We inspect outdoor high-voltage substations for a grid operator and want a wheeled robot that patrols them alone, reads gauges and finds hot joints.
We run the machines ourselves and pay for every repair; we need 150 a year.

1. It carries a zoom camera and a thermal imager that look at the same target. Each must have 1 kg in hand for a heavier camera or ice.
2. The cameras aim from 25° below level to 80° above, and all round, turn after turn without unwinding. They come back to a target within 0.25° and make a half turn in 4 s.
3. It patrols at 1 m/s on paths and gravel, climbs 15° and stands there with its power off, crosses 50 mm ledges and turns round on a path 1.2 m wide.
4. At most 950 mm long, 600 mm wide and 1,050 mm high in any camera position. At most 100 kg; four people lift it into a van.
5. Five hours on one charge at an average of 300 W, on 36 V. Our docks have three upward contacts, 60 mm apart across the robot: power outside (43.8 V, 15 A), presence signal in the middle. They meet it 68 mm above the ground and 150 mm behind its front edge.
6. −25 to 50 °C, IP54. Both pictures stay usable in rain and frost.
7. It finds its way without rails or markers and slows near obstacles. If it touches something at 0.1 m/s, it stops going that way but can back off. An emergency stop to IEC 60947-5-1 halts all driven motion.
8. One technician with hand tools changes battery, fuses and any filters on site within 15 minutes.
9. Aim: EUR 20,000 a robot with its sensors, and EUR 80,000 for all tooling.

**Design reasoning**

**What slopes and turns ask of the wheels**

1. I size the drive at the 100 kg limit. A 15° slope takes 100 × 9.81 × sin 15° × 0.154 m = 39 N m, or 20 N m a side. Turning on the spot takes more. With friction of 0.8 wholly sideways, each side must push 0.8 × 981 × 173/422 = 322 N, which is 50 N m at the wheels.

2. Four driven wheels steer by skidding. Castors lose, because a 100 mm castor cannot roll over a 50 mm ledge. A steered axle at 35° runs on a radius of 346/tan 35° = 494 mm and sweeps at least 1.5 m. Skidding sweeps about 0.93 m, at the price of tyre wear. The tyres are 308 mm across and foam-filled, so they cannot go flat.

**Two motors in a narrow box**

3. Two gearmotors do the work of four, which saves two motors and two drivers toward the cost aim. Each gives 46 N m rated at 75 rpm, or 1.2 m/s, and 90 N m peak, which covers the 50 N m of a turn for short spells. A chain drives the second axle of each side. If one wheel takes the whole peak, the chain pulls 90/0.0384 = 2.3 kN against its 17.8 kN strength.

4. The left motor drives the rear axle and the right one the front axle. Face to face on one axle, they would need 2 × 243 mm between the outer wall faces and 2 × 97 mm for the wheels: 680 mm, over the 600 mm limit. Staggered, they fit a box 316 mm wide.

5. A jaw coupling keeps wheel loads out of the gearbox. Each axle runs in two 6205 bearings, 26 mm apart. With 500 N on one wheel and 400 N of side scrub, the outer bearing takes (500 × 61.5 + 400 × 154)/26 = 3.6 kN. The inner one takes 3.1 kN, and square to it 2.3 × 49/26 = 4.3 kN from the chain: 5.3 kN in all, against about 7.8 kN static. The axles are stainless 420; the track for the outer lip seal must be hardened, which the model doesn't call for yet.

6. The motor brakes give 0.6 × 40 = 24 N m a side, enough for the 20 N m of the slope.

**One sealed box, with rain kept off it**

7. The box is welded from aluminium 5052: 3 mm floor, 6 mm sides, 4 mm ends. A profile frame with panels would need a seal at every panel; this needs one large gasket under the deck and one under its service cover. The blue cowls above shed rain and carry sensors, but seal nothing. Leads to cowls, pedestal and mast plug into sealed sockets in the deck.

8. The battery is 36 V, 50 Ah: 1,800 Wh/300 W = 6 h. It sits low between the axles and lifts out by two straps. The fuses stand beside its top in the same opening.

9. Three brass contacts under the floor meet the dock. They are the body's lowest points, 68 mm up, and so clear a 50 mm ledge.

**Aiming two cameras without a twisted cable**

10. The housings sit on both ends of one hollow tilt shaft, so they share one aim. A fork round a common camera box would need drives and seals in its arms. Here one case holds both drives, the bearings and the controller. A slip ring allows endless pan; a cable loop would have to unwind.

11. Both axes use a 60:1 worm drive behind a 2:1 belt and a NEMA 17 stepper. A planetary gear would waste less power but need a brake. The worm's 3.6° lead holds by friction. Its 0.08 mm of backlash is 0.12° at the 37.6 mm wheel radius, and an encoder reads each output.

12. One extra kilogram in each housing, 60 mm ahead of the shaft, asks 2 × 9.81 × 0.06 = 1.2 N m of tilt, and the cameras' own 0.8 kg about 0.5 N m more; it is rated at 10. For pan, 9 kg at 142 mm reaching 60°/s in 0.2 s asks about 1 N m of 8. Two 6005 bearings carry the head. A 3 g side jolt on 15 kg gives 440 × 111/18 = 2.7 kN on one, against about 6.5 kN static.

13. Both windows have heaters and hoods. The zoom window also has a wiper: 1 N on the blade at 47 mm asks at most 0.05 N m of the drive's 0.15.

**Seeing, touching and stopping**

14. A 270° laser scanner on the rear mast finds the way, and 16 ultrasonic sensors watch close in. The scanner looks backward, which leaves 90° ahead to the ultrasonics and cameras.

15. Each bumper hangs on two sprung pins with 8 mm of travel. One pin's screw sits in a hole and the other's in a slot of the plate, so a corner hit pushes one pin in without wedging. The switches stop travel toward that side only. A fork on each side plate takes a foot placed on the rear bumper.

16. One contact of the stop button drops the main contactor. The other cuts the head's motion supply, the drivers' enable inputs and the current that holds the brakes open.

**Making 150 a year**

- Box, deck, cowls, mast and trays: laser-cut and bent, because the tooling aim rules out press tools.
- Camera housings: sawn from two extruded profiles that serve both sides.
- Head case, its cover and the front caps: investment-cast; the seats in case and caps are milled. Milling the deep, hollow case from solid would waste most of the block.
- Pedestal halves and sensor cups: moulded in ASA, with draft. The apron is vacuum-formed.
- Axles, pins and bushes: turned. Worm carriers: milled.
- Bought: gearmotors, chains, couplings, bearings, worm wheels, sensors, computer, motor drivers, battery and tyres.

**Putting it together and opening it again**

1. Weld and coat the box; fit axles, chains and gearmotors.
2. Fit contacts, bumpers, drivers, fuses and both electronics trays.
3. Screw on the deck, then the cowls.
4. Build the pedestal, lower the head over its spindle, and add the housings. The camera leads make a loose turn round the tilt shaft, which takes up its swing.
5. Mount the mast, plug in the leads, lower in the battery, and close lid and hatch. Wheels go on last.

Four knobs free the hatch, and the filters then come out through hand holes. Battery and fuses need ten more lid screws; the battery has four of its own.

**Check against the brief**

1. Cameras: 1 kg in hand each, met by torque. Their lines of sight run 2 × 142 = 284 mm apart; from what distance both pictures hold one target has to be worked out.
2. Aim: −30 to +90° and endless pan, met as movement; views lower than about 10° above level toward the rear quarters are missed by one camera at a time, because the mast is in the way, and the robot must turn for them; do your patrols leave time for that? 0.25°: 0.12° of backlash by calculation, to be tested. Half turn: 3 s at full speed plus ramps; the stepper's torque at 1,200 rpm is to be tested.
3. Speed 1.2 m/s, met on paths; on gravel, to be tested. 15° slope: driving and holding torque met; grip to be tested. Ledge: clearance met, climbing to be tested. Turning in 0.93 m: width met; motor heat in repeated turns to be tested.
4. Size: 844 × 520 mm, and 942 mm high with the cameras at their worst angle, met without the touch strips of point 7. Mass: adding up the pieces gives about 92 kg, which leaves 8 kg for those strips and the second scanner; to be weighed with both. Lifting: 245 N on average, and about 300 N on each of the front two, of four handles rated at 1,000 N, met.
5. Five hours: 6 h with a new battery in mild weather, met; in frost and with age, to be tested. Dock position: 60 mm apart, presence in the middle, 68 mm up and 149 mm back, met on unloaded tyres. Load and wear lower these rigid contacts: how far do your docks' contacts give? Charging: 15 A through a diode and fuse for 20 A, heat to be tested.
6. Temperature, IP54 and both pictures in rain and frost: to be tested. The thermal window has no wiper, so its picture in heavy rain is the weaker one; if it proves unusable, the window needs a wiper or a longer hood.
7. Navigation and slowing: to be tested, but slowing is missed in the scanner's blind quarter ahead. Someone whom the ultrasonics miss there could be struck at 1 m/s, so a second scanner must cover the front, though it adds to the cost. Its place, its mount and a port for its lead have to be worked out, since all five ports of the network switch are taken. Contact at 0.1 m/s: to be tested at both ends, missed at the sides and above and below the bumpers, where nothing feels a touch. The bumpers end 142 mm up, so a foot can pass under them to a wheel. Touch-sensitive strips must cover the sides, within the (600 − 520)/2 = 40 mm left on each, and pedestal, head and mast, and reach lower at both ends yet clear a 50 mm ledge; how they stop a turn yet let the robot back off has to be worked out. The model has neither these strips nor the second scanner yet; both must be in before release. A camera housing turned about 50° aside also comes within 2 mm of the front bumper's face, so it can hit a tall wall; the controls must therefore let the robot drive forward only with the cameras straight ahead or square to one side, where the housings stay behind the bumper even when it is pushed in. A housing that then swung round would reach 8 − 2 = 6 mm past the bumper's face, so the controls must also stop the pan until the robot has backed off. The bumpers' stroke covers no more than 0.1 m/s, so the controls hold the robot to that within half a metre of anything that the sensors find. Emergency stop: circuit provided, to be tested; the switch's maker must still confirm IEC 60947-5-1.
8. Fifteen minutes: to be tested. The battery weighs 16 kg. Motors and drivers are the costly repair, since pedestal, mast, cowls and deck come off first; its hours and parts still have to be costed.
9. Cost: not costed; robot and tooling must be priced against EUR 20,000 and EUR 80,000 before release. Two gearmotors, shared profiles and bent sheet serve the aim; the pedestal moulds work against it at this volume.

design.py (build123d, millimetres) builds the pieces and their assembly, and ends with product, the parts list, where each made piece names the folder of its shop programs. Its other words: bodies: what moves as one, the first standing still; joins: how the copies of a body hold; joints: a tree, each at 0 in the pose drawn; stops: copies that meet at the end of a range; loops: pins that close a linkage; couples: gears, screws, belts and cables; rolls: how it runs on the floor; springs: their two ends; cables: drawn only; order: each copy with the way it comes from, and how far; show: about six seconds of the product at work; along: threaded on before the wire is fixed; yearly: how many are made in a year; spec: the ratings, loads, sizes and flows of such a product; drives: what moves each axis; tools: tool points with their payload. Part 1 of 6:

FILE: design.py
"""Four-wheel substation inspection robot. The front is at -x, the robot's left side at -y."""
import math
from functools import cache

from build123d import *


CUT, KEEP = Mode.SUBTRACT, Mode.INTERSECT
UP, DOWN, EAST, WEST, NORTH, SOUTH = (0, 0, 1), (0, 0, -1), (1, 0, 0), (-1, 0, 0), (0, 1, 0), (0, -1, 0)
BOTH = (-1, 1)
PITCH = {2: 0.4, 3: 0.5, 4: 0.7, 5: 0.8, 6: 1, 8: 1.25}
CLEAR = {2: 2.4, 3: 3.4, 4: 4.5, 5: 5.5, 6: 6.6, 8: 9}
POST_THREAD = 3  # posts are tapped so many diameters deep
LEAD_IN = 20  # degrees, at the mouth of a bore or the end of a shaft that squeezes an O-ring: ISO 3601-2
SMALL_LEAD_IN, FLOOR_LEAD_IN, SHAFT_LEAD_IN = 1, 0.7, 2.5  # lengths
WALL_LEAD_IN = (1.2, 15)  # length and angle in the end walls, where it is cut from behind


def cos(angle):
    return math.cos(math.radians(angle))


def sin(angle):
    return math.sin(math.radians(angle))


def tan(angle):
    return math.tan(math.radians(angle))


def polar(radius, angle):
    return radius * cos(angle), radius * sin(angle)


def spot(x, y, z, way=UP):
    """A place whose z points the given way: out of a hole, or from a screw's tip to its head."""
    return Location(Plane((x, y, z), x_dir=NORTH if abs(way[0]) > 0.99 else Vector(EAST) - Vector(way).normalized() * Vector(way).normalized().X, z_dir=way))


def circle_of(count, radius, z, way=UP, start=0):
    return [spot(*polar(radius, start + 360 * k / count), z, way) for k in range(count)]


def within(frames, places):
    return [frame * place for frame in frames for place in places]


def lifted(places, z, way=UP):
    return [place * spot(0, 0, z, way) for place in places]


def octagon(x, y, cut):
    return [(x, cut - y), (x, y - cut), (x - cut, y), (cut - x, y), (-x, y - cut), (-x, cut - y), (cut - x, -y), (x - cut, -y)]


def both_sides(points):
    """An outline that is symmetric about its first axis, from the points of one half."""
    return [*points, *[(p[0], -p[1], *p[2:]) for p in points[::-1] if p[1]]]


# ---------------------------------------------------------------- sizes: chassis and wheels
BOX_X, BOX_Y, BOX_CUT = 315, 158, 60  # half length, half width, cut corners
BOX_BOTTOM, BOX_TOP = 95, 378
FLOOR_T, SIDE_T, WALL_T, RIM_T, RIM_W = 3, 6, 4, 6, 24
FOAM_T, GASKET_T, SPACER_D = 3, 2, 10  # each screw clamps through a spacer, and so squeezes its foam gasket by a third
FLOOR_Z, RIM_Z = BOX_BOTTOM + FLOOR_T, BOX_TOP - RIM_T
AXLE_Z, WHEELBASE, WHEELS_X = 154, 346, -17  # the middle of the wheels lies ahead of the middle of the box
TYRE_D, TYRE_W, RIM_D, BEAD_D, RIM_HALF, RIM_SHEET = 2 * AXLE_Z, 88, 174, 152, 31, 2
DISC_Z = 53  # the wheel's middle plane, outside the wall
BOLT_CIRCLE, HUB_BOSS = 92, 46
HUB_WINDOW = 18  # holes that lighten the flange
# Parallel keys: width, height, depth in the shaft and in the hub. DIN 6885-1 for shafts of 16, 20 and 25, and the low form of DIN 6885-3 for 25
KEY_16, KEY_20, KEY_25, LOW_KEY_25 = (5, 5, 3, 2.3), (6, 6, 3.5, 2.8), (8, 7, 4, 3.3), (8, 5, 3.1, 2)
AXLE_D, SEAT_D, SPIGOT_D = 25.014, 20, 64  # 25 m5
SPIGOT_BORE, SPIGOT_LEAD_IN = SPIGOT_D + 0.3, 1.7  # in the side plates
AXLE_BEARINGS = (-16, 10)  # 6205, measured outward from the wall
HUB_Z, HUB_END, SHOULDER_Z = 36, DISC_Z + 15, -28
CHAIN_PITCH, CHAIN_ROLLER, CHAIN_INSIDE, CHAIN_W, CHAIN_H, CHAIN_LINKS = 12.7, 8.51, 7.75, 17, 11.8, 74  # ISO 606 08B-1
DRIVE_TEETH, IDLER_TEETH, TOOTH_W, SPROCKET_HUB, SPROCKET_L = 19, 15, 7.2, 60, 28
CHAIN_Z, SPROCKET_END = SHOULDER_Z - TOOTH_W / 2, SHOULDER_Z - SPROCKET_L
COUPLING_D, COUPLING_BOSS, COUPLING_HUB, COUPLING_GAP, SPIDER_W, JAW_L = 65, 48, 35, 20, 15, 16  # curved-jaw coupling, size 28
COUPLING_Z = SPROCKET_END - 2 * COUPLING_HUB - COUPLING_GAP
GEARBOX_Z, OUTPUT_D = COUPLING_Z - 5, 16
MOUNT_T, MOTOR_POST_D, POST_PILOT, MOTOR_POSTS = 8, 20, (12, 2.5), [(-54, 0), (46, -38), (46, 38)]
IDLER_Y, TENSIONER_T, TAKE_UP, JACK_Z, JACK_L = 35.5, 8, 25, -50, 80
BATTERY, BATTERY_Z, BATTERY_PLUG, PLUG_H, EAR_T = (172, 192, 250), 115, (68, -20), 16, 4
LEDGE_X, LEDGE_Y, LEDGE_Z, LEDGE_T, EAR_Y = 93, 99, 244, 8, 112  # battery and trays hang on two ledges, by ears that reach out to EAR_Y
TRAY_T, TRAY_TOP, TRAY_WAIST, TRAY_FOOT, TRAY_PAD = 3, 302, 210, 20, (22, 8)  # a hand passes between the top and the deck
CONTACTOR_TAB = (-64, 345)  # the corner of the power tray that carries the contactor: y, top
BOARD = (100, 80, 1.6)  # both circuit boards
BOARD_HOLES = [(x * 45, y * 35) for x in BOTH for y in BOTH]
BOARD_GAP = 8
POWER_PLUGS = {"supply": (28, 31), "enable": (5, 31), "head": (-24, 31), "stop": (-26, -31), "lidar": (-11, -31), "front fan": (0, -31), "rear fan": (11, -31), "coil": (26, -31),
               "precharge": (44, -21), "front bumper": (-44, 23), "rear bumper": (-44, 12), "front driver": (-44, -3), "rear driver": (-44, -20)}
HEAD_PLUGS = {"ring": (43, 0), "thermal": (-43, 14), "zoom": (-43, -9), "pan motor": (-16, -33), "pan encoder": (18, -33), "tilt motor": (-16, 33), "tilt encoder": (18, 33)}

ENDS = [Rot(0, 0, 180), Location()]  # front, rear: x points out of the box
WALLS = [Pos(WHEELS_X, 0, 0) * Rot(0, 0, turn) * spot(0, -BOX_Y, AXLE_Z, SOUTH) for turn in (0, 180)]  # left, right: z points out, the motor is at +x
STATIONS = within(WALLS, [Pos(way * WHEELBASE / 2, 0, 0) for way in BOTH])  # left front, left rear, right rear, right front
DRIVEN = STATIONS[1::2]
HOUSING_SCREWS = circle_of(4, 40, -SIDE_T, DOWN, 45)
TENSIONER_HOLES = [spot(x * 40, IDLER_Y - 10, -SIDE_T - TENSIONER_T, DOWN) for x in BOTH]
GEARBOX_SCREWS = circle_of(4, 35, GEARBOX_Z + MOUNT_T, UP, 45)
MOTOR_POST_SCREWS = [spot(x, y, z, way) for z, way in ((-SIDE_T, UP), (GEARBOX_Z, DOWN)) for x, y in MOTOR_POSTS]
JACKS = [Pos(WHEELS_X, side * (BOX_Y + JACK_Z), LEDGE_Z) for side in BOTH]
BATTERY_SCREWS = [Pos(x * 48, side * (LEDGE_Y + EAR_Y) / 2, LEDGE_Z + EAR_T) for side in BOTH for x in BOTH]
TRAY_SCREW_X = LEDGE_X - 14
TRAY_EAR_SCREWS = [Pos(x * TRAY_SCREW_X, side * (LEDGE_Y + EAR_Y) / 2, LEDGE_Z + TRAY_T) for side in BOTH for x in BOTH]
TRAY_PADS = [Pos(x * TRAY_SCREW_X, y, FLOOR_Z) for x, y in ((-1, -76), (-1, 76), (1, 20), (1, 76))]
TRAY_FOOT_SCREWS = within(TRAY_PADS, [Pos(0, 0, TRAY_PAD[1] + TRAY_T)])
CLINCH = {5: (6.4, 8.7, 2), 6: (8.7, 11, 4)}  # self-clinching nuts: hole, body, height
DRIVER, DRIVERS = (44, 70, 125), within(ENDS, [Pos(247, 32, FLOOR_Z) * Rot(0, 0, 180)])
DRIVER_HOLES = [(x * 10, y * 25) for x in BOTH for y in BOTH]
DRIVER_SCREWS = within(DRIVERS, [spot(x, y, -FLOOR_T, DOWN) for x, y in DRIVER_HOLES])
CONTACTS = [spot(-295, y, BOX_BOTTOM) for y in (-60, 0, 60)]
CONTACT_BORE = 14.3
POWER_BUTTON, STOP_BUTTON = spot(-22, -BOX_Y, 316, SOUTH), spot(BOX_X, -80, 245, EAST)
CHARGE_SOCKET, BREATHER, APRON_GROMMET = spot(BOX_X, 72, 286, EAST), spot(BOX_X, 0, 320, EAST), spot(BOX_X, 0, 232, EAST)
DRAINS = within(ENDS, [spot(235, -70, BOX_BOTTOM, DOWN)])
STOP_HOLE = 22.5  # IEC 60947-5-1, D22
TRAYS = within(ENDS, [spot(LEDGE_X + TRAY_T, 0, 0, EAST)])  # they stand ahead of the battery and behind it: y is up, z points away from it
UPSIDE_DOWN = Rot(0, 0, 180)  # turns a unit's sockets up
# Units on the trays: place, size, and the tapped holes in the base
FRONT_UNITS = {"Computer": (Pos(0, 250) * UPSIDE_DOWN, (150, 105, 48), [(x * 60, y * 40) for x in BOTH for y in BOTH]),
               "Inertial unit": (Pos(94, 275), (36, 36, 16), [(-11, 0), (11, 0)]),
               **{name: (Pos(x, 154) * Rot(0, 0, 90), (74, 50, 28), [(-28, 0), (28, 0)]) for name, x in (("Head converter", 74), ("Computer converter", 22))},
               **{name: (Pos(-94, z), (30, 20, 20), [(-8, 0), (8, 0)]) for name, z in (("Dock diode", 266), ("Socket diode", 291))}}
REAR_UNITS = {"Network switch": (Pos(60, 275) * UPSIDE_DOWN, (75, 55, 25), [(-28, 0), (28, 0)]),
              "Contactor": (Pos(-88, 328), (44, 40, 46), [(-14, 0), (14, 0)])}
UNITS, POWER_BOARD_AT = {**FRONT_UNITS, **REAR_UNITS}, Pos(-34, 258)
# A shelf along the left side plate: the three fuses stand in the service opening, beside the battery's top. Each unit has its middle and its length without ears
SHELF_X, SHELF_Y, SHELF_Z, SHELF_T = (-120, 186), 114, 352, 5
HOLDER_W, HOLDER_H, HOLDER_EAR, HOLDER_SKIRT = 18, 24, (10, 4), (8, 7)
SHELF_UNITS = {"Main relay": (-96, 24), "Control fuse": (-49, 24), "Charge fuse": (-2, 24), "Fuse holder": (55, 44), "Precharge relay": (112, 24), "Precharge resistor": (161, 28)}
SHELF_AT = {name: Pos(x, -SHELF_Y - HOLDER_W / 2, SHELF_Z) for name, (x, _) in SHELF_UNITS.items()}
SHELF_SCREWS = [SHELF_AT[name] * Pos(way * (length + HOLDER_EAR[0]) / 2, 0, HOLDER_EAR[1]) for name, (_, length) in SHELF_UNITS.items() for way in BOTH]

# ---------------------------------------------------------------- sizes: lid
SKIRT_X, SKIRT_Y, SKIRT_CUT, SKIRT_Z = 338, 192, 62, 370
LID_TOP, HATCH_TOP, LID_T, SLOPE = 446, 422, 2, 44
SEAM_TOP, SEAM_SKIRT = 115, 108  # where the cowls end toward the hatch
DECK_T, PLATE_T, PANEL_T = 4, 6, 3
DECK_Z = BOX_TOP + GASKET_T
DECK_TOP = DECK_Z + DECK_T
DECK_POST = LID_TOP - LID_T - DECK_TOP
SERVICE_LID, SERVICE_WAY, SERVICE_Z = (110, 156), (92, 134), DECK_TOP + GASKET_T  # half sizes of the sealed lid under the hatch and of its opening
RIM_SCREW_Y = 145
SERVICE_END_SCREWS = [Pos(x * 102, y * 124, SERVICE_Z + PANEL_T) for x in BOTH for y in (-1, 0, 1)]  # into clinch nuts
SERVICE_SIDE_SCREWS = [Pos(x * 47, y * RIM_SCREW_Y, SERVICE_Z + PANEL_T) for x in BOTH for y in BOTH]  # through the deck, into the rim
SERVICE_SCREWS = SERVICE_END_SCREWS + SERVICE_SIDE_SCREWS
HAND_HOLE = (123, 390, 418)  # in each bulkhead, for the filter and the deck's plugs: half width, sill, top
HATCH_FLANGE = (128, 391)  # at each end of the hatch, it shuts the hand hole: half width, lower edge
PLATE_Z = LID_TOP + PLATE_T
RUN = (LID_TOP - SKIRT_Z) / tan(SLOPE)
TOP_X, TOP_Y, TOP_CUT = SKIRT_X - RUN, SKIRT_Y - RUN, SKIRT_CUT - 2 * RUN * tan(22.5) * sin(45)
PORT_Z, SILL_Z, PORT_W, PORT_H, PORT_PITCH = 416, 408, 34, 24, 68
WEEP = (3, 7)  # a notch in each port's sill, down to the bottom of its cup: width, length
CABLE_WAY, ENTRY_D = (185, 0), 35
VENTS, VENT_FAN = within(ENDS, [Pos(185, -48, DECK_TOP)]), (60, 25, 50, 4)  # fan: size, depth, hole centres, screw
VENT_D, VENT_COLLAR, VENT_GAP, GUARD_T, GUARD_PAD, FILTER_T = 56, (64, 15), 1, 3, 7, 10
VENT_HOLES = [Pos(x * VENT_FAN[2] / 2, y * VENT_FAN[2] / 2) for x in BOTH for y in BOTH]
# Every lead of cowls, pedestal and mast plugs into a sealed socket in the deck; front and rear
DECK_SOCKETS = [{"sonars": (134, 24), "pedestal": (134, 48)},
                {"lamp": (134, 0), "radio": (134, 24), "lidar": (134, 48), "sonars": (134, 72), "weather": (158, 12), "radio data": (158, 36), "lidar data": (158, 60)}]
SOCKET_D, SOCKET_BACK, PLUG_TAIL, STRAIGHT_PLUG = 12, 12, (22, 26), 42
LEAD_SOCKETS = [end * Pos(*at, DECK_TOP) for end, sockets in zip(ENDS, DECK_SOCKETS) for at in sockets.values()]
HEAD_LEAD_SOCKET, AERIAL_SOCKET = ENDS[0] * Pos(*CABLE_WAY, DECK_TOP), Pos(134, -112, DECK_TOP)
# The cables that pass the foot plates, front and rear: place in the cable entry, and diameter
PLATE_WAYS = [{"pedestal": (0, 9, 2.5), "head": (0, 0, 7.5)},
              {"lidar data": (7, 6, 4), "lidar": (8, -3, 3), "radio data": (-1, 9, 4), "radio": (0, 0, 3), "lamp": (-9, 0, 2.5), "weather": (1, -9, 3)}]
DECK_POSTS = [(x, y * 92) for x in (135, 183, 231) for y in BOTH]
DECK_SCREWS = within(ENDS, [spot(x, y * side, DECK_TOP) for x, y in ((141, RIM_SCREW_Y), (235, RIM_SCREW_Y), (302, 60)) for side in BOTH])
FACETS = {"end": Pos(SKIRT_X, 0, SKIRT_Z),
          **{("corner", side): Pos(SKIRT_X - SKIRT_CUT / 2, side * (SKIRT_Y - SKIRT_CUT / 2), SKIRT_Z) * Rot(0, 0, side * 45) for side in BOTH},
          **{("side", side): Pos(0, side * SKIRT_Y, SKIRT_Z) * Rot(0, 0, side * 90) for side in BOTH}}


def on_facet(facet, across, z):
    """A place on the outside of a lid facet: z is its normal, x runs along the skirt, y up the slope."""
    rise = z - SKIRT_Z
    return FACETS[facet] * Location(Plane((-rise / tan(SLOPE), across, rise), x_dir=NORTH, z_dir=(sin(SLOPE), 0, cos(SLOPE))))


PORTS = [("end", k * PORT_PITCH) for k in (-1, 0, 1)] + [(("corner", side), 0) for side in BOTH]
CUPS = [FACETS[facet] * spot(-(PORT_Z - SKIRT_Z) / tan(SLOPE), across, PORT_Z - SKIRT_Z, EAST) for facet, across in PORTS]
CUP_FLOOR, SONAR_HOLE = -20.5, 19.5
COWL_SCREWS = [on_facet("end", k * 65, 378) for k in (-1, 0, 1)]
HANDLE_X, HANDLE_SPAN, HANDLE_H, HANDLE_FOOT = 186, 100, 22, 4
HANDLES = [on_facet(("side", side), -side * HANDLE_X, 379) for side in BOTH]
HANDLE_SCREWS = [Pos(x * HANDLE_SPAN / 2, 0, HANDLE_FOOT) for x in BOTH]
LID_GROMMETS = [on_facet(("side", side), -side * 204, 433) for side in BOTH]
KNOBS = [on_facet(("side", 1), x * 72, 378) for x in BOTH]

# ---------------------------------------------------------------- sizes: bumpers and apron
BUMPER_Z, BUMPER_T, BUMPER_TRAVEL, FRONT_REACH = 148, 8, 8, 44
BUMPER_EDGE = [(392, 134), (354, 256)]
BUMPER_BACK, STRIP_L = 345, 122
PIVOT_X, PIN_HEAD, PIN_FLAT, PIVOT_WASHER = 358, 20, 7, 1.5  # the plate swings on the heads of its two guide pins
SHOULDER_D, SHOULDER_L = 6, 12.1  # ISO 7379, 6 x 12: it leaves the coated plate and its washers 0.9 of play, and 0.4 with the thickest sheets
HORN_Z, HORN_TIP, HORN_JAW, HORN_SLOT, HORN_GAP = (114, 190), 359, 14, 329, 1  # each side plate ends in a fork round the rear bumper
GUIDE_Y, GUIDE_Z = 66, BUMPER_Z - PIVOT_WASHER - PIN_FLAT
BUSH_FLANGE, BUSH_L, BUSH_BORE, BUMPER_SPRING = 4, 28, 16.4, 22
SWITCH_Z, PIN_SEAL_Z, BUSH_SEAL_Z = 1.5 - BUSH_L, -12, -6.2
GUIDES = [spot(BOX_X + BUSH_FLANGE, y * GUIDE_Y, GUIDE_Z, EAST) for y in BOTH]
BUMPERS = [ENDS[0] * Pos(FRONT_REACH, 0, 0), ENDS[1]]
PIVOTS = [Pos(PIVOT_X, y * GUIDE_Y, GUIDE_Z + PIN_FLAT) for y in BOTH]
COMMON_TAB, MAKE_TAB, BREAK_TAB = -8, 0.8, 8  # a bumper switch closes from common to make while its plunger is held in
SWITCH_SCREWS = [spot(x * 4.75, 26.4, SWITCH_Z + 7.3, NORTH) for x in BOTH]
APRON_Z, APRON_DRAFT, CARRIER_T = 169, 3, 5
APRON_T, APRON_POST, APRON_GAP = 3, 30, 0.4  # forming leaves 3 of 5 mm sheet; the rim stands clear of its carrier by the gap
APRON_H = APRON_POST + APRON_T
APRON_PLAN = [(429, 140, 30), (393, 260, 12), (354, 260, 10), (354, 172, 14), (318, 140, 14)]
HUMP = [(194, 322, 421, 135), (212, 323, 401, 113), (232, 324, 377, 93), (252, 325, 355, 78), (266, 326, 345, 69), (272, 329, 340, 64)]  # z, back, front, half width
APRON_POSTS = [(x, y * side) for x, y in ((376, 242), (380, 200)) for side in BOTH]
CARRIER_SCREWS = [spot(BOX_X - WALL_T, y, 148, WEST) for y in (-88, -26, 26, 88)]
APRON_SONAR_Y, APRON_SONAR_Z = 164, 183
SONAR_BED = 0.15  # sealant under their flanges takes up the scatter of the formed wall

# ---------------------------------------------------------------- sizes: pedestal and head
PAN_X, PAN, TILT = -191, 46, 31
PEDESTAL_X, PEDESTAL_Y, PEDESTAL_TOP, PEDESTAL_T = 73, 80, 600, 3
WING_Y, WING_Z = 151, (516, 565)
PEDESTAL_DRAFT = 0.6  # toward each end
PEDESTAL_CUTS = {-1: 14, 1: 4}  # the corners of the wings, at the front and at the rear
PEDESTAL_LIP, SHUT_OFF = 2, 4  # a lip inside the lower edge; it widens from the seam at the angle at which the mould's halves shut on each other
PEDESTAL_SONARS = [spot(-PEDESTAL_X, y * side, 539, WEST) for y in (66, 117) for side in BOTH]
TONGUE, REBATE = (1.7, 2.6), (1.3, 3)  # the halves lap at their seam: depth under the outside, length
TIE_X, TIE_L, TIE_STUD, BOSS_D = -56, 120, 8, 8  # four standoffs and their screws draw the halves together
PEDESTAL_TIES = [spot(TIE_X, side * 45, z, EAST) for side in BOTH for z in (472, 580)]
TIE_SCREWS, SHELL_SCREWS = lifted(PEDESTAL_TIES, PEDESTAL_X - TIE_X), [spot(PEDESTAL_X, 0, z, EAST) for z in (490, 550)]  # the last two go into the rear post
FOOT_GASKET, FOOT_REBATE = (92, 105, FOAM_T), (106, 1.8)  # foam ring between pedestal and foot
FOOT_FLANGE, FOOT_BODY, FOOT_TOP, FOOT_T, FOOT_BOLTS, POST_HOLE = 70, 53, 650, 8, 61, 12.5
POST_SEAT = (12.1, 2)  # the posts stand in seats under the foot, and so clock it
FOOT_SCREWS = circle_of(4, FOOT_BOLTS, PEDESTAL_TOP + FOOT_T)
PLUG_WAY, PLUG_Z, PLUG_REACH, PLUG_DROP = -45, 626, 84, 12
SOCKET_L = PLUG_REACH - FOOT_BODY - PLUG_DROP
GROMMET_HOLE, SOCKET_HOLE, SOCKET_FLANGE = 17, 18, (26, 2)
SOCKET_SCREWS = [Pos(x * 10, y * 10, SOCKET_FLANGE[1]) for x in BOTH for y in BOTH]
HEAD_SOCKET = spot(*polar(FOOT_BODY, PLUG_WAY), PLUG_Z, (*polar(1, PLUG_WAY), 0))
SPINDLE_SCREWS = circle_of(4, 23, 636, DOWN)
CASE_Y, CHEEK_T, CASE_T, CASE_BOTTOM, CASE_FLOOR, CASE_SEAM = 75, 8, 5, 660, 668, 846
CASE_BACK, CASE_CHIN, BULGE_X, BULGE_R = -110, 80, 18, 83
CHIN_BLEND, CASE_EDGE = 80, 2
TILT_X, TILT_Z, LENS_Y = 10, 780, 142
INSIDE_Y = CASE_Y - CHEEK_T
PAD_H, CAST_STOCK = 2, 1  # all that seats in the case stands on a milled pad; underside and rim are milled too
CARTRIDGE_PAD, CARRIER_PAD = 66, (-28, 49, 808, 843)  # on the left wall: diameter; from and to in x and in z
FLOOR_PADS, FLOOR_PAD_END = [(-64, -32, -39), (33, 43, -48)], 48  # under the pan carrier and the bridge: x from, x to, y from; they are milled up to this y
TIE_POST, TIE_POST_L = spot(CASE_BACK + CASE_T, -58, 792, EAST), 60  # the camera leads are tied to it
LOOP_R, LOOP_Y = 28, -48  # from the post they make a loose turn round the tilt shaft, which takes up its swing
CHEEK_BOSSES = [(-103, 668), (-103, 742), (-103, 838), (71, 672), (94, 780), (68, 836)]
CHEEK_DOWELS = [(-103, 705), (76, 718)]
CHEEK_SCREWS = [spot(x, -CASE_Y, z, SOUTH) for x, z in CHEEK_BOSSES]
COVER_GASKET, COVER_FOAM = 1, 1.5  # the cover stands on four pads, which leave its gasket this much room
COVER_SCREWS = [spot(x, y * 70.5, 852) for x in (-88, 40) for y in BOTH]
SLEEVE_SCREWS = circle_of(4, 36, CASE_BOTTOM - 6, DOWN, 45)
PAN_BEARINGS, PAN_SEAL = (663, 681), 655  # 6005
MODULE, WHEEL_TEETH, WORM_D, WORM_L, BACKLASH = 1.25, 60, 20, 30, 0.08  # frost and run-out take 0.035 of the backlash at most
LEAD = math.pi * MODULE
HELIX = math.degrees(math.atan(LEAD / (math.pi * WORM_D)))
WHEEL_D = MODULE * WHEEL_TEETH / cos(HELIX)
CENTRES, UNIT_RISE, MOTOR_RISE = (WHEEL_D + WORM_D) / 2, 35, 48.6
WHEEL_FACE, WHEEL_HUB, WHEEL_BOSS = 12, (-8, 12), 38
CODE_RING, READER_GAP, READER_ANGLE, READER_SHIM = (64, 1.5), 0.3, 237, 0.5  # absolute encoder on each wheel; a shim of 0.3 to 0.8 is picked to give the gap
WORM_BEARINGS, MOTOR_X, WORM_SHIM = (-35, 27.5), 36, 0.5  # 6000; the shim is picked at assembly to take all end play out of them
STOP_R, TILT_RANGE, STOP_PAST = 39, (-30, 90), 1
BRIDGE_T, BRIDGE_POST, BRIDGE_POSTS = 3, 60, [(38, y * 42) for y in BOTH]
BRIDGE_Z = CASE_FLOOR + BRIDGE_POST
RING_Z = BRIDGE_Z + BRIDGE_T
RING_SCREWS = circle_of(3, 17.5, RING_Z + 2.4)

PEDESTAL = Pos(PAN_X, 0, 0)
HEAD = PEDESTAL * Rot(0, 0, 180 + PAN)  # x looks ahead, y to the head's left
SHAFT = HEAD * Pos(TILT_X, 0, TILT_Z) * Rot(0, -TILT, 0)
# A worm drive's frame: z is the wheel's axis, the worm lies along x at -y. First pan, then tilt.
DRIVES_IN_HEAD = [Location(Plane((0, 0, CASE_FLOOR + UNIT_RISE), x_dir=SOUTH, z_dir=UP)), Location(Plane((TILT_X, INSIDE_Y - UNIT_RISE, TILT_Z), x_dir=WEST, z_dir=SOUTH))]
DRIVES = within([HEAD], DRIVES_IN_HEAD)
WHEEL_TURNS = (90 - PAN, 90 + TILT)
WORM_AXIS, MOTOR_AXIS = spot(0, -CENTRES, 0, EAST), spot(MOTOR_X, -CENTRES, MOTOR_RISE, EAST)
MESH_HOLE = 6.2  # round the M5 screws of a worm carrier: the mesh is set with this play
WORM_CARRIER_SCREWS = [spot(x * 16, -CENTRES, -UNIT_RISE - CHEEK_T, DOWN) for x in BOTH]
MOTOR_PLATE_SCREWS = [spot(MOTOR_X + 3, -CENTRES + y * 11, z, EAST) for y in BOTH for z in (-22, 12.5)]
STEPPER_SCREWS = [MOTOR_AXIS * Pos(x * 15.5, y * 15.5, 3) for x in BOTH for y in BOTH]  # NEMA 17
READER_SCREWS = [spot(-32, -CENTRES + y * 11.5, 21) for y in BOTH]
CHEEKS = [spot(TILT_X, side * INSIDE_Y, TILT_Z, (0, side, 0)) for side in (1, -1)]  # left, right: z points out
CARTRIDGE_SCREWS = circle_of(4, 27.5, CHEEK_T, UP, 45)
HEAD_BOARD = spot(CASE_BACK + CASE_T + BOARD_GAP, 0, 793, EAST)

# ---------------------------------------------------------------- sizes: camera housings
SHELL_R, SHELL_T, SHELL_KNEE, SHELL_FLOOR, SHELL_BOTTOM, SHELL_L, SHELL_BLEND = 61, 3, -29, 31, -62, 118, 6
CAP_T, HOOD, WINDOW_D, PANE_D, PANE_T = 10, 22, 70, 78, 6
SEAL_R, SEAL_DEEP, PANE_GAP = 37.25, 1.15, 0.3  # O-ring 73 x 1.5, which presses the pane against its clamp
FACE_X = SHELL_L + CAP_T
CAP_HOLES = [(side * y, z) for y, z in ((46, 25), (41, -38)) for side in BOTH]
FRONT_SCREWS = [spot(FACE_X, y, z, EAST) for y, z in CAP_HOLES]
REAR_SCREWS = [spot(-SHELL_L - 14, y, z, WEST) for y, z in CAP_HOLES]
CLAMP_SCREWS = [spot(SHELL_L - 2, *polar(45, angle), WEST) for angle in (60, 120, 270)]
SLED_Z, RIB_Y, FAN_X, FAN_Z = -33, 30, -95, -5
SLED_SCREWS = [spot(x * 60, y * RIB_Y, SLED_Z + 2) for x in BOTH for y in BOTH]
CAMERA_SCREWS = [spot(x, y * 14, SLED_Z, DOWN) for x in (35, 70) for y in BOTH]
FAN_SCREWS = [spot(FAN_X + 10, k * 16, FAN_Z + k * 16, EAST) for k in BOTH]
TILT_HUB = spot(0, -SHELL_R, 0, NORTH) * Rot(0, 0, 90)
HUB_PAD, HUB_BORE, HUB_LEAD_IN = 8, 38, 4.6  # the lead-in is whole also at the top, where the tray curves 3 away from the hub
HUB_SCREWS = [spot(x * side, -SHELL_R - 5, z, SOUTH) for x, z in ((27, -8), (17, -23)) for side in BOTH]
WIPER, WIPER_RANGE, BLADE_REACH, WIPER_HUB = spot(FACE_X, -45, -9, EAST), (-20, 60), (22, 72), (1, 7)
WIPER_TAIL, PARK_R, WIPER_PAST, WIPER_PIN = 9.5, 7.2, 2, (3, 10)  # the hub's tail carries a magnet, and meets a pin just past each end of the sweep
WIPER_STOPS = [limit + way * WIPER_PAST for limit, way in zip(WIPER_RANGE, BOTH)]
WIPER_PINS = [Rot(0, 0, angle) * Pos(-PARK_R, -way * (5 + WIPER_PIN[0] / 2)) for angle, way in zip(WIPER_STOPS, BOTH)]
PARK_SWITCH = Rot(0, 0, WIPER_RANGE[1]) * Pos(-PARK_R, 0)  # it finds the magnet when the blade is clear of the window
LEAF_T, LEAF_W, LEAF_L, LEAF_ANGLE, LEAF_R = 0.3, 5, 27, 5, 1.5
ROOT_SET, TIP_SET = 9, -3  # free, the arm is bent further at its root and less at its tip, so that it presses the blade on along its whole length with 1 N
LEAF_SCREWS = [Pos(x, 0, WIPER_HUB[1] + LEAF_T) for x in (7, 12)]
SEAM_ANGLE, SEAM_W, SEAM_GAP = 22.5, 6, 1  # tray and cover meet on lips, with a strip of foam between them
SEAMS = [Pos(0, SHELL_R - SEAM_W / 2, 0), Rot(-SEAM_ANGLE, 0, 0) * Pos(0, SEAM_W / 2 - SHELL_R, 0)]
LAMP_D, LAMP_X, LAMP_Z = 44, (-20, 112), 85
LAMP_SCREWS = [spot(x, 0, SHELL_R - 5, DOWN) for x in (32, 68)]
LAMP_GLAND = Pos(LAMP_X[0] - 18, 0, SHELL_R)
HOUSINGS = [SHAFT * Pos(0, side * LENS_Y, 0) for side in (1, -1)]  # thermal on the left, zoom on the right
SHELLS = [HOUSINGS[0], HOUSINGS[1] * Rot(0, 0, 180)]  # the same profile, turned end for end

# ---------------------------------------------------------------- sizes: mast
MAST_FRONT, MAST_SEAM, MAST_BACK, MAST_Y, MAST_CUT, MAST_TOP, MAST_T = 137, 186, 220, 62, 10, 832, 3
SPINE_Y, SPINE_FRONT, SPINE_T = MAST_Y - MAST_T, 163, 4
MAST_CAP_GAP = 1.5  # over the spine: sealant takes up what shell and spine are out in length
MAST_SCREWS = [spot(173, side * MAST_Y, z, (0, side, 0)) for side in BOTH for z in (513, 560, 636, 797)]
CLEAT_X = (173, 202)
CLEAT_SIDE_SCREWS = [spot(x, side * y, 475, (0, side, 0)) for side in BOTH for x, y in zip(CLEAT_X, (MAST_Y, SPINE_Y))]
CLEAT_SCREWS = [spot(x, side * (SPINE_Y - SPINE_T - 7), LID_TOP, DOWN) for side in BOTH for x in CLEAT_X]
ROD_X, ROD_Y, ROD_D, SLIDER_Z, SLIDER, ROD_SPAN, POST_W = 200, 69.5, 6, 678, (22, 13, 32), 200, 14
ROD_POSTS = [spot(ROD_X, side * SPINE_Y, SLIDER_Z + k * ROD_SPAN / 2, (0, side, 0)) for side in BOTH for k in BOTH]
TOP_SLIDER_Z, TOP_SLIDER_H = 802, 14  # a second slider on each rod, on the hood's upper arm, takes the scanner's overhang
SLIDERS, TOP_SLIDERS = ([spot(ROD_X, side * (ROD_Y - SLIDER[1] / 2), z, (0, side, 0)) for side in BOTH] for z in (SLIDER_Z, TOP_SLIDER_Z))
SLIDER_BORE = ROD_D + 0.3  # takes up what the folded spine and hood are out
SLIDER_SCREWS, TOP_SLIDER_SCREWS = ([Pos(k * 7.5, k * rise, SLIDER[1]) for k in BOTH] for rise in (9, 0))
MOUNT_SPRING, MOUNT_TRAVEL = (ROD_SPAN - POST_W - SLIDER[2]) / 2, 8
HOOD_X, HOOD_Z, LIDAR_Z, LIDAR_STOP_Z = MAST_BACK + 3, 815, 652, 632
LIDAR_SCREWS = [spot(HOOD_X, y * 35, z, WEST) for y in BOTH for z in (668, 720)]
RADIO_SCREWS = [spot(MAST_FRONT + MAST_T, y * 22, z, EAST) for y in BOTH for z in (610, 710)]
RADIO_CASE_SCREWS = [spot(x, side * y, z, (0, side, 0)) for side in BOTH for x, y, z in ((128, 37, 725), (103, 32, 587))]
MAST_LAMP = spot(MAST_FRONT, 0, 768, WEST)
AERIAL_POST, AERIAL_REACH = spot(204, -SPINE_Y, 546, SOUTH), 44
WEATHER_SCREWS = [spot(202, SPINE_Y - SPINE_T, z, SOUTH) for z in (508, 546)]
LIDAR_GROMMET, LIDAR_STOP = spot(MAST_BACK, 0, 560, EAST), spot(MAST_BACK, 0, LIDAR_STOP_Z, EAST)
LIDAR_WAYS = {"lidar data": (1.9, 0, 4), "lidar": (-2.4, 0, 3)}  # place in the grommet, and diameter


# ---------------------------------------------------------------- features
def outline(points, plane=Plane.XY):
    """A closed sketch through the points; a third number rounds that corner."""
    if sum(a[0] * b[1] - b[0] * a[1] for a, b in zip(points, points[1:] + points[:1])) < 0:
        points = points[::-1]
    with BuildSketch(plane) as sketch:
        Polygon(*[p[:2] for p in points], align=None)
        for x, y, radius in [p for p in points if len(p) == 3]:
            fillet(sketch.vertices().sort_by_distance((x, y, 0))[0], radius)
    return sketch.sketch


def prism(points, start, end, plane=Plane.XY, mode=Mode.ADD):
    extrude(outline(points, plane.offset(start)), amount=end - start, dir=plane.z_dir, mode=mode)


def block(x0, x1, y0, y1, z0, z1, radius=0, mode=Mode.ADD):
    prism([(x, y, radius) if radius else (x, y) for x, y in ((x0, y0), (x1, y0), (x1, y1), (x0, y1))], z0, z1, mode=mode)


def rounds(places, d, start, end, mode=Mode.ADD):
    """Cylinders along the z of each place."""
    with Locations(*[place * Pos(0, 0, (start + end) / 2) for place in places]):
        Cylinder(d / 2, abs(end - start), mode=mode)


def disc(d, start, end, mode=Mode.ADD):
    rounds([Location()], d, start, end, mode)


def drill(places, d, depth, below=0):
    rounds(places, d, -below - depth, -below, CUT)


def tap(places, d, depth, below=0):
    """Blind tapped holes, drilled three pitches deeper than the thread."""
    drill(places, d, depth, below)
    drill(places, round(d - PITCH[d] + 0.01, 1), depth + 3 * PITCH[d], below)


def countersink(places, d, depth):
    """Holes for ISO 10642 screws."""
    with Locations(*places):
        CounterSinkHole(CLEAR[d] / 2, 1.12 * d, depth, 90)


def seal_bore(places, d, depth, lead_in, angle=LEAD_IN):
    """Bores that an O-ring is pushed into, each with a cone of that length at its mouth."""
    with Locations(*places):
        CounterSinkHole(d / 2, d / 2 + lead_in * tan(angle), depth, 2 * angle)


def bevelled(profile):
    """A turned profile (r, z); a third number chamfers that corner."""
    points = []
    for before, here, after in zip(profile[-1:] + profile[:-1], profile, profile[1:] + profile[:1]):
        if len(here) == 2:
            points.append(here)
            continue
        for other in (before, after):
            part = here[2] / math.dist(here[:2], other[:2])
            points.append((here[0] + (other[0] - here[0]) * part, here[1] + (other[1] - here[1]) * part))
    return points


def ring_groove(r, root, z, width):
    """The corners of an O-ring's groove, in a profile that runs toward +z."""
    return [(r, z - width / 2), (root, z - width / 2), (root, z + width / 2), (r, z + width / 2)]


def turned(profile, mode=Mode.ADD):
    revolve(outline(bevelled(profile), Plane.XZ), Axis.Z, mode=mode)


def fold(plane, a, b, angle, t, flap, radius=None):
    """Bends the sheet on plane about the line a to b, inside radius t unless named, and adds a flap to the left of that line: a length, or its further corners."""
    start, end = plane.from_local_coords(a), plane.from_local_coords(b)
    edge, width = Plane(start, x_dir=end - start, z_dir=plane.z_dir).location, (end - start).length
    hinge = edge * Pos(0, 0, t + (radius or t) if angle > 0 else -(radius or t))
    revolve(outline([(0, 0), (width, 0), (width, t), (0, t)], Plane(edge * Rot(90, 0, 0))), Axis(hinge.position, (end - start) * angle), abs(angle))
    bent = Plane(hinge * Rot(angle, 0, 0) * hinge.inverse() * edge)
    prism([(0, 0), (width, 0), *(flap if isinstance(flap, list) else [(width, flap), (0, flap)])], 0, t, bent)
    return bent


def setback(angle, t):
    """From the outer corner of a bend back to where its radius starts."""
    return 2 * t * tan(abs(angle) / 2)


def key_seat(d, key, z, length):
    """The seat of a parallel key in a shaft along z, on its +x side."""
    width, height, sunk, _ = key
    with BuildSketch(Plane.YZ.offset(d / 2 - sunk)) as seat:
        with Locations((0, z)):
            SlotOverall(length, width, rotation=90)
    extrude(seat.sketch, amount=height, mode=CUT)


def key_place(d, key, z):
    return Location(Plane((d / 2 - key[2], 0, z), x_dir=UP, z_dir=EAST))


def keyway(d, key, start, end):
    width, _, _, deep = key
    block(0, d / 2 + deep, -width / 2, width / 2, start, end, mode=CUT)


def hexagon(across, start, end, mode=Mode.ADD):
    prism([polar(across / 2 / cos(30), 60 * k) for k in range(6)], start, end, mode=mode)


# ---------------------------------------------------------------- standard parts
@cache
def make_cap_screw(d, length):
    head, key = {2: (3.8, 1.5), 3: (5.5, 2.5), 4: (7, 3), 5: (8.5, 4), 6: (10, 5)}[d]
    with BuildPart() as screw:
        turned([(0, -length), (d / 2, -length, 0.1 * d), (d / 2, 0), (head / 2, 0), (head / 2, d, 0.1 * d), (0, d)])
        hexagon(key, 0.45 * d, d, CUT)
    return screw.part


@cache
def make_button_screw(d, length):
    head, key = {3: (5.7, 2), 4: (7.6, 2.5), 5: (9.5, 3), 6: (10.5, 4)}[d]
    with BuildPart() as screw:
        turned([(0, -length), (d / 2, -length, 0.1 * d), (d / 2, 0), (head / 2, 0), (head / 2, 0.09 * d), (0.42 * head, 0.3 * d), (0.24 * head, 0.54 * d), (0, 0.54 * d)])
        hexagon(key, 0.2 * d, d, CUT)
    return screw.part


@cache
def make_sunk_screw(d, length):
    with BuildPart() as screw:
        turned([(0, -length), (d / 2, -length, 0.1 * d), (d / 2, -0.62 * d), (1.12 * d, 0), (0, 0)])
        hexagon({3: 2, 4: 2.5, 5: 3, 6: 4, 8: 5}[d], -0.44 * d, 0, CUT)
    return screw.part


@cache
def make_set_screw(d, length):
    with BuildPart() as screw:
        turned([(0, -length), (d / 2, -length, 0.12 * d), (d / 2, 0), (0, 0)])
        hexagon(d / 2, -0.4 * length, 0, CUT)
    return screw.part


@cache
def make_hex_bolt(d, length):
    with BuildPart() as bolt:
        hexagon(13, 0, 5.3)
        turned([(0, 0), (7.5, 0), (7.5, 5.3, 0.9), (0, 5.3)], KEEP)
        turned([(0, -length), (d / 2, -length, 0.6), (d / 2, 0), (0, 0)])
    return bolt.part


def make_shoulder_screw():
    with BuildPart() as screw:
        turned([(0, -9.5), (2.5, -9.5, 0.5), (2.5, -2.4), (1.9, -2.4), (1.9, 0), (SHOULDER_D / 2, 0), (SHOULDER_D / 2, SHOULDER_L), (5, SHOULDER_L), (5, SHOULDER_L + 4.5, 0.5), (0, SHOULDER_L + 4.5)])
        hexagon(3, SHOULDER_L + 2.1, SHOULDER_L + 4.5, CUT)
    return screw.part


@cache
def make_nut(d, across, height):
    edge = min(0.07 * across, height / 4)
    with BuildPart() as nut:
        hexagon(across, 0, height)
        turned([(d / 2, 0), (0.58 * across, 0, edge), (0.58 * across, height, edge), (d / 2, height)], KEEP)
    return nut.part


def make_lock_nut(d, across, height, collar):
    with BuildPart() as nut:
        add(make_nut(d, across, height))
        turned([(d / 2, height), (0.47 * across, height), (0.4 * across, height + collar), (d / 2, height + collar)])
    return nut.part


def make_clinch_nut(d):
    hole, body, height = CLINCH[d]
    return lathe_piece((d / 2, -0.9), (hole / 2, -0.9), (hole / 2, 0), (body / 2, 0), (body / 2, height), (d / 2, height))


@cache
def make_ring(bore, outside, height):
    with BuildPart() as ring:
        turned([(bore / 2, 0), (outside / 2, 0), (outside / 2, height), (bore / 2, height)])
    return ring.part


def make_inner_ring(bore, outside, width):
    return make_ring(bore, bore + 0.32 * (outside - bore), width)


def make_outer_ring(bore, outside, width):
    return make_ring(bore + 0.32 * (outside - bore) + 0.5, outside, width)


@cache
def make_dowel(d, length):
    with BuildPart() as dowel:
        turned([(0, 0), (d / 2, 0, 0.1 * d), (d / 2, length, 0.1 * d), (0, length)])
    return dowel.part


@cache
def make_key(size, length):
    with BuildPart() as key:
        with BuildSketch():
            SlotOverall(length, size[0])
        extrude(amount=size[1])
    return key.part


@cache
def make_circlip(inside, outside, t):
    with BuildPart() as clip:
        disc(outside, 0, t)
        disc(inside, 0, t, CUT)
        block(-0.08 * outside, 0.08 * outside, -outside, 0, 0, t, mode=CUT)
    return clip.part


@cache
def make_lip_seal(shaft, outside):
    r, big = shaft / 2, outside / 2
    with BuildPart() as seal:  # the air side, with the dust lip, lies on z = 0
        turned([(r, 0), (big, 0, 0.5), (big, 7), (big - 2, 7), (big - 2, 2), (r + 2.4, 2), (r + 2.4, 6.6), (r + 1.4, 6.6), (r, 5.3), (r, 4.7), (r + 1.4, 2), (r, 0.4)])
    return seal.part


@cache
def make_grommet(hole, panel, *ways):
    """A flange outside, a conical bead inside, and a hole (x, y, diameter) for each way through."""
    r, low = hole / 2, -panel - 2
    with BuildPart() as grommet:
        revolve(outline([(0, low), (r - 0.5, low), (r + 0.7, -panel), (r, -panel), (r, 0), (r + 2, 0), (r + 2, 2, 1.2), (0, 2)], Plane.XZ), Axis.Z)
        for x, y, d in ways:
            rounds([Pos(x, y, 0)], d, low, 2, CUT)
    return grommet.part


@cache
def make_standoff(d, across, length):
    with BuildPart() as standoff:
        turned([(0, 0), (0.59 * across, 0, 0.08 * across), (0.59 * across, length, 0.08 * across), (0, length)])
        prism([polar(across / 2 / cos(30), 30 + 60 * k) for k in range(6)], 0, length, mode=KEEP)
        drill([Pos(0, 0, length), spot(0, 0, 0, DOWN)], d, min(10, length / 2))
    return standoff.part


def make_pedestal_tie():
    with BuildPart() as tie:
        hexagon(7, 0, TIE_L)
        turned([(0, -TIE_STUD), (2, -TIE_STUD, 0.4), (2, 0), (0, 0)])
        drill([Pos(0, 0, TIE_L)], 4, 10)
    return tie.part


@cache
def make_o_ring(bore, cord):
    with BuildPart() as seal:
        Torus((bore + cord) / 2, cord / 2)
    return seal.part


def belt_course(wheels):
    """Straight runs and wraps of a belt or chain that goes clockwise round the wheels (x, y, pitch radius; negative for an idler outside it)."""
    pairs = list(zip(wheels, wheels[1:] + wheels[:1]))
    heads = [math.atan2(b[1] - a[1], b[0] - a[0]) + math.asin((b[2] - a[2]) / math.dist(a[:2], b[:2])) for a, b in pairs]
    course = []
    for (a, b), head, then in zip(pairs, heads, heads[1:] + heads[:1]):
        course.append((a, head, 0, math.sqrt(math.dist(a[:2], b[:2]) ** 2 - (b[2] - a[2]) ** 2)))
        course.append((b, head, 1 / b[2], abs(b[2]) * (math.copysign(1, b[2]) * (head - then) % math.tau)))
    return course


def belt_point(course, s, out):
    for (x, y, r), head, bend, length in course:
        if s <= length + 1e-9:
            head, ahead = head - s * bend, 0 if bend else s
            return x - (r + out) * math.sin(head) + ahead * math.cos(head), y + (r + out) * math.cos(head) + ahead * math.sin(head)
        s -= length


def mesh_angle(wheels, teeth, k):
    """How far wheel k is turned so that a groove takes the belt's tooth."""
    course = belt_course(wheels)
    step, wrap = sum(part[3] for part in course) / teeth, (2 * k - 1) % len(course)
    middle = sum(part[3] for part in course[:wrap]) + course[wrap][3] / 2
    x, y = belt_point(course, (middle // step + 0.5) * step, 0)
    return math.degrees(math.atan2(y - wheels[k][1], x - wheels[k][0]))


GT2 = (0.38, 0.25, 0.7, 0.6, 0.3)  # back, land inside the pitch line, tooth depth, half width at the root and at the tip
DRIVE_R, IDLER_R = (teeth * CHAIN_PITCH / math.tau for teeth in (DRIVE_TEETH, IDLER_TEETH))
DRIVE_WHEELS = [(-WHEELBASE / 2, 0, DRIVE_R), (0, IDLER_Y, -IDLER_R), (WHEELBASE / 2, 0, DRIVE_R)]
HEAD_TEETH, HEAD_BELT_TEETH = (40, 20), 79
HEAD_WHEELS = [(0, y, teeth * 2 / math.tau) for y, teeth in zip((0, MOTOR_RISE), HEAD_TEETH)]


def course_face(course, out):
    """What lies within a line that runs so far outside the course."""
    ends = [sum(part[3] for part in course[:k]) for k in range(len(course) + 1)]
    with BuildSketch() as face:
        with BuildLine():
            for part, a, b in zip(course, ends, ends[1:]):
                first, middle, last = (belt_point(course, s, out) for s in (a, (a + b) / 2, b))
                ThreePointArc(first, middle, last) if part[2] else Line(first, last)
        make_face()
    return face.sketch


def make_belt(wheels, teeth, form, width):
    course, (back, land, depth, root, tip) = belt_course(wheels), form
    length = sum(part[3] for part in course)
    with BuildPart() as belt:
        extrude(course_face(course, back), amount=width / 2, both=True)
        flanks = ((-root, 0), (-tip, depth), (tip, depth), (root, 0))
        prism([belt_point(course, (k + 0.5) * length / teeth + s, -land - h) for k in range(teeth) for s, h in flanks], -width, width, mode=CUT)
    return belt.part


def pulley_teeth(teeth, pitch, form, start, end):
    r, (_, land, depth, root, tip) = teeth * pitch / math.tau, form
    flanks = ((-1.1 * root, 0), (-1.2 * tip, 1.06 * depth), (1.2 * tip, 1.06 * depth), (1.1 * root, 0))
    prism([polar(r - land - h, 360 * k / teeth + math.degrees(s / r)) for k in range(teeth) for s, h in flanks], start, end)

def make_drive_chain():
    course = belt_course(DRIVE_WHEELS)
    length = sum(part[3] for part in course)
    with BuildPart() as chain:  # the link plates of each side are drawn as one band
        extrude(course_face(course, CHAIN_H / 2), amount=CHAIN_W / 2, both=True)
        extrude(course_face(course, -CHAIN_H / 2), amount=CHAIN_W / 2, both=True, mode=CUT)
        Box(length, length, CHAIN_INSIDE, mode=CUT)
        rounds([Pos(*belt_point(course, (k + 0.5) * length / CHAIN_LINKS, 0)) for k in range(CHAIN_LINKS)], CHAIN_ROLLER, -CHAIN_INSIDE / 2, CHAIN_INSIDE / 2)
    return chain.part


def sprocket_teeth(teeth):
    r, seat, half = teeth * CHAIN_PITCH / math.tau, 0.51 * CHAIN_ROLLER, TOOTH_W / 2
    turned([(0, -half), (r - 3.5, -half), (r + 2.8, 1.6 - half), (r + 2.8, half - 1.6), (r - 3.5, half), (0, half)])
    with BuildSketch() as gaps:  # straight flanks
        with PolarLocations(r, teeth):
            Circle(seat)
            Polygon(polar(seat, 115), polar(seat, -115), (4, -seat / cos(25) - 4 * tan(25)), (4, seat / cos(25) + 4 * tan(25)), align=None)
    extrude(gaps.sketch, amount=TOOTH_W, both=True, mode=CUT)


SPROCKET_SET = spot(0, SPROCKET_HUB / 2, -SPROCKET_L / 2, NORTH)
AXLE_HUB_SET, MOTOR_HUB_SET = (spot(0, side * COUPLING_BOSS / 2, 15, (0, side, 0)) for side in BOTH)


def make_drive_sprocket():
    with BuildPart() as sprocket:
        sprocket_teeth(DRIVE_TEETH)
        disc(SPROCKET_HUB, TOOTH_W / 2 - SPROCKET_L, 0)
        disc(SEAT_D, -SPROCKET_L, TOOTH_W, CUT)
        keyway(SEAT_D, KEY_20, -SPROCKET_L, TOOTH_W)
        drill([SPROCKET_SET], 6, SPROCKET_HUB / 2)
    return sprocket.part


def make_idler_sprocket():
    with BuildPart() as sprocket:
        sprocket_teeth(IDLER_TEETH)
        disc(40, -5, 5)
        disc(31.98, -5, 5, CUT)
    return sprocket.part


def make_head_pulley(teeth, bore, hub, flange):
    with BuildPart() as pulley:
        disc(hub, 0, 7)
        disc(flange, 7, 8)
        pulley_teeth(teeth, 2, GT2, 8, 15)
        disc(flange, 15, 16)
        disc(bore, 0, 16, CUT)
        drill([spot(hub / 2, 0, 3.5, EAST)], 3, hub / 2)
    return pulley.part


# ---------------------------------------------------------------- chassis box: TIG-welded inside, then powder-coated
# Axle housings and the screws through an outer wall are set in sealant, which is not drawn
def panel(half, start, end, mode=Mode.ADD):
    block(-half[0], half[0], -half[1], half[1], start, end, 6, mode)


def make_floor():
    with BuildPart() as floor:
        prism(octagon(BOX_X, BOX_Y, BOX_CUT), BOX_BOTTOM, FLOOR_Z)
        drill(DRIVER_SCREWS, CLEAR[4], FLOOR_T)
        seal_bore(lifted(CONTACTS, 0, DOWN), CONTACT_BORE, FLOOR_T, FLOOR_LEAD_IN)
        drill(DRAINS, 12, FLOOR_T)
    return floor.part


def make_ledge():
    with BuildPart() as ledge:  # at the right side plate; the left one is turned over
        prism([(-LEDGE_X, LEDGE_Y, 3), (LEDGE_X, LEDGE_Y, 3), (LEDGE_X, BOX_Y - SIDE_T), (-LEDGE_X, BOX_Y - SIDE_T)], LEDGE_Z - LEDGE_T, LEDGE_Z)
        drill(BATTERY_SCREWS[2:], 5, LEDGE_T, EAR_T)
        drill(TRAY_EAR_SCREWS[2:], 5, LEDGE_T, TRAY_T)
        drill(JACKS[1:], 8, LEDGE_T)
    return ledge.part


def make_fuse_shelf():
    with BuildPart() as shelf:
        prism([(SHELF_X[0], -SHELF_Y, 3), (SHELF_X[1], -SHELF_Y, 3), (SHELF_X[1], SIDE_T - BOX_Y), (SHELF_X[0], SIDE_T - BOX_Y)], SHELF_Z - SHELF_T, SHELF_Z)
        with BuildSketch(Plane.XY.offset(SHELF_Z)):
            for x, length in SHELF_UNITS.values():
                with Locations((x, -SHELF_Y - HOLDER_W / 2)):
                    RectangleRounded(length - 3, HOLDER_SKIRT[0] + 1, 2)
        extrude(amount=-SHELF_T, mode=CUT)
        drill(SHELF_SCREWS, 4, SHELF_T, HOLDER_EAR[1])
    return shelf.part


def make_tray_pad():
    side, height = TRAY_PAD
    with BuildPart() as pad:
        block(-side / 2, side / 2, -side / 2, side / 2, 0, height, 3)
        disc(5, 0, height, CUT)
    return pad.part


def make_gasket_spacer():
    return make_ring(CLEAR[5], SPACER_D, GASKET_T)


def side_plate(k):
    """A foot or a heave on the rear bumper, 1000 N at its tip, goes into the fork and not into the guide pins."""
    end, (low, high), under, over = BOX_X - BOX_CUT, HORN_Z, BUMPER_Z - HORN_GAP, BUMPER_Z + BUMPER_T + HORN_GAP
    fork = [(end, low), (end + 8, low), (HORN_TIP, under - HORN_JAW, 5), (HORN_TIP, under, 1.5), (HORN_SLOT, under, 2), (HORN_SLOT, over, 2), (HORN_TIP, over, 1.5), (HORN_TIP, over + HORN_JAW, 5),
            (end + 8, high), (end, high)]
    with BuildPart() as plate:
        prism([(-end, FLOOR_Z), (end, FLOOR_Z), *fork, (end, RIM_Z), (-end, RIM_Z)], *sorted(-BOTH[k] * y for y in (BOX_Y, BOX_Y - SIDE_T)), Plane.XZ)
        seal_bore(STATIONS[2 * k:2 * k + 2], SPIGOT_BORE, SIDE_T, SPIGOT_LEAD_IN)
        drill(within(STATIONS[2 * k:2 * k + 2], HOUSING_SCREWS), CLEAR[6], SIDE_T)
        drill(within([WALLS[k]], TENSIONER_HOLES), 6, SIDE_T, TENSIONER_T)
        if k == 0:
            drill([POWER_BUTTON], 30.4, SIDE_T)
    return plate.part


def make_left_side_plate():
    return side_plate(0)


def make_right_side_plate():
    return side_plate(1)


def end_wall(openings, forks=False):
    half, flap = BOX_Y - BOX_CUT - setback(45, WALL_T), BOX_CUT / cos(45) - setback(45, WALL_T) - WALL_T
    inside = Plane.YZ.offset(BOX_X - WALL_T)
    with BuildPart() as wall:
        prism([(-half, FLOOR_Z), (half, FLOOR_Z), (half, RIM_Z), (-half, RIM_Z)], 0, WALL_T, inside)
        for a, b in (((half, RIM_Z), (half, FLOOR_Z)), ((-half, FLOOR_Z), (-half, RIM_Z))):
            (near, far), short = sorted(abs(z - a[1]) for z in HORN_Z), flap + WALL_T - SIDE_T / cos(45)
            notch = [(far + 0.2, flap), (far + 0.2, short), (near - 0.2, short), (near - 0.2, flap)]
            fold(inside, a, b, -45, WALL_T, [(RIM_Z - FLOOR_Z, flap), *notch * forks, (0, flap)])
        seal_bore(lifted(GUIDES, -BUSH_FLANGE), BUSH_BORE, WALL_T, *WALL_LEAD_IN)
        for places, d in openings:
            drill(places, d, WALL_T)
    return wall.part


def make_front_wall():
    return end_wall([(CARRIER_SCREWS, CLEAR[5]), ([APRON_GROMMET], 12)])


def make_rear_wall():
    return end_wall([([STOP_BUTTON], STOP_HOLE), ([CHARGE_SOCKET], 20.3), ([BREATHER], 12.3)], forks=True)
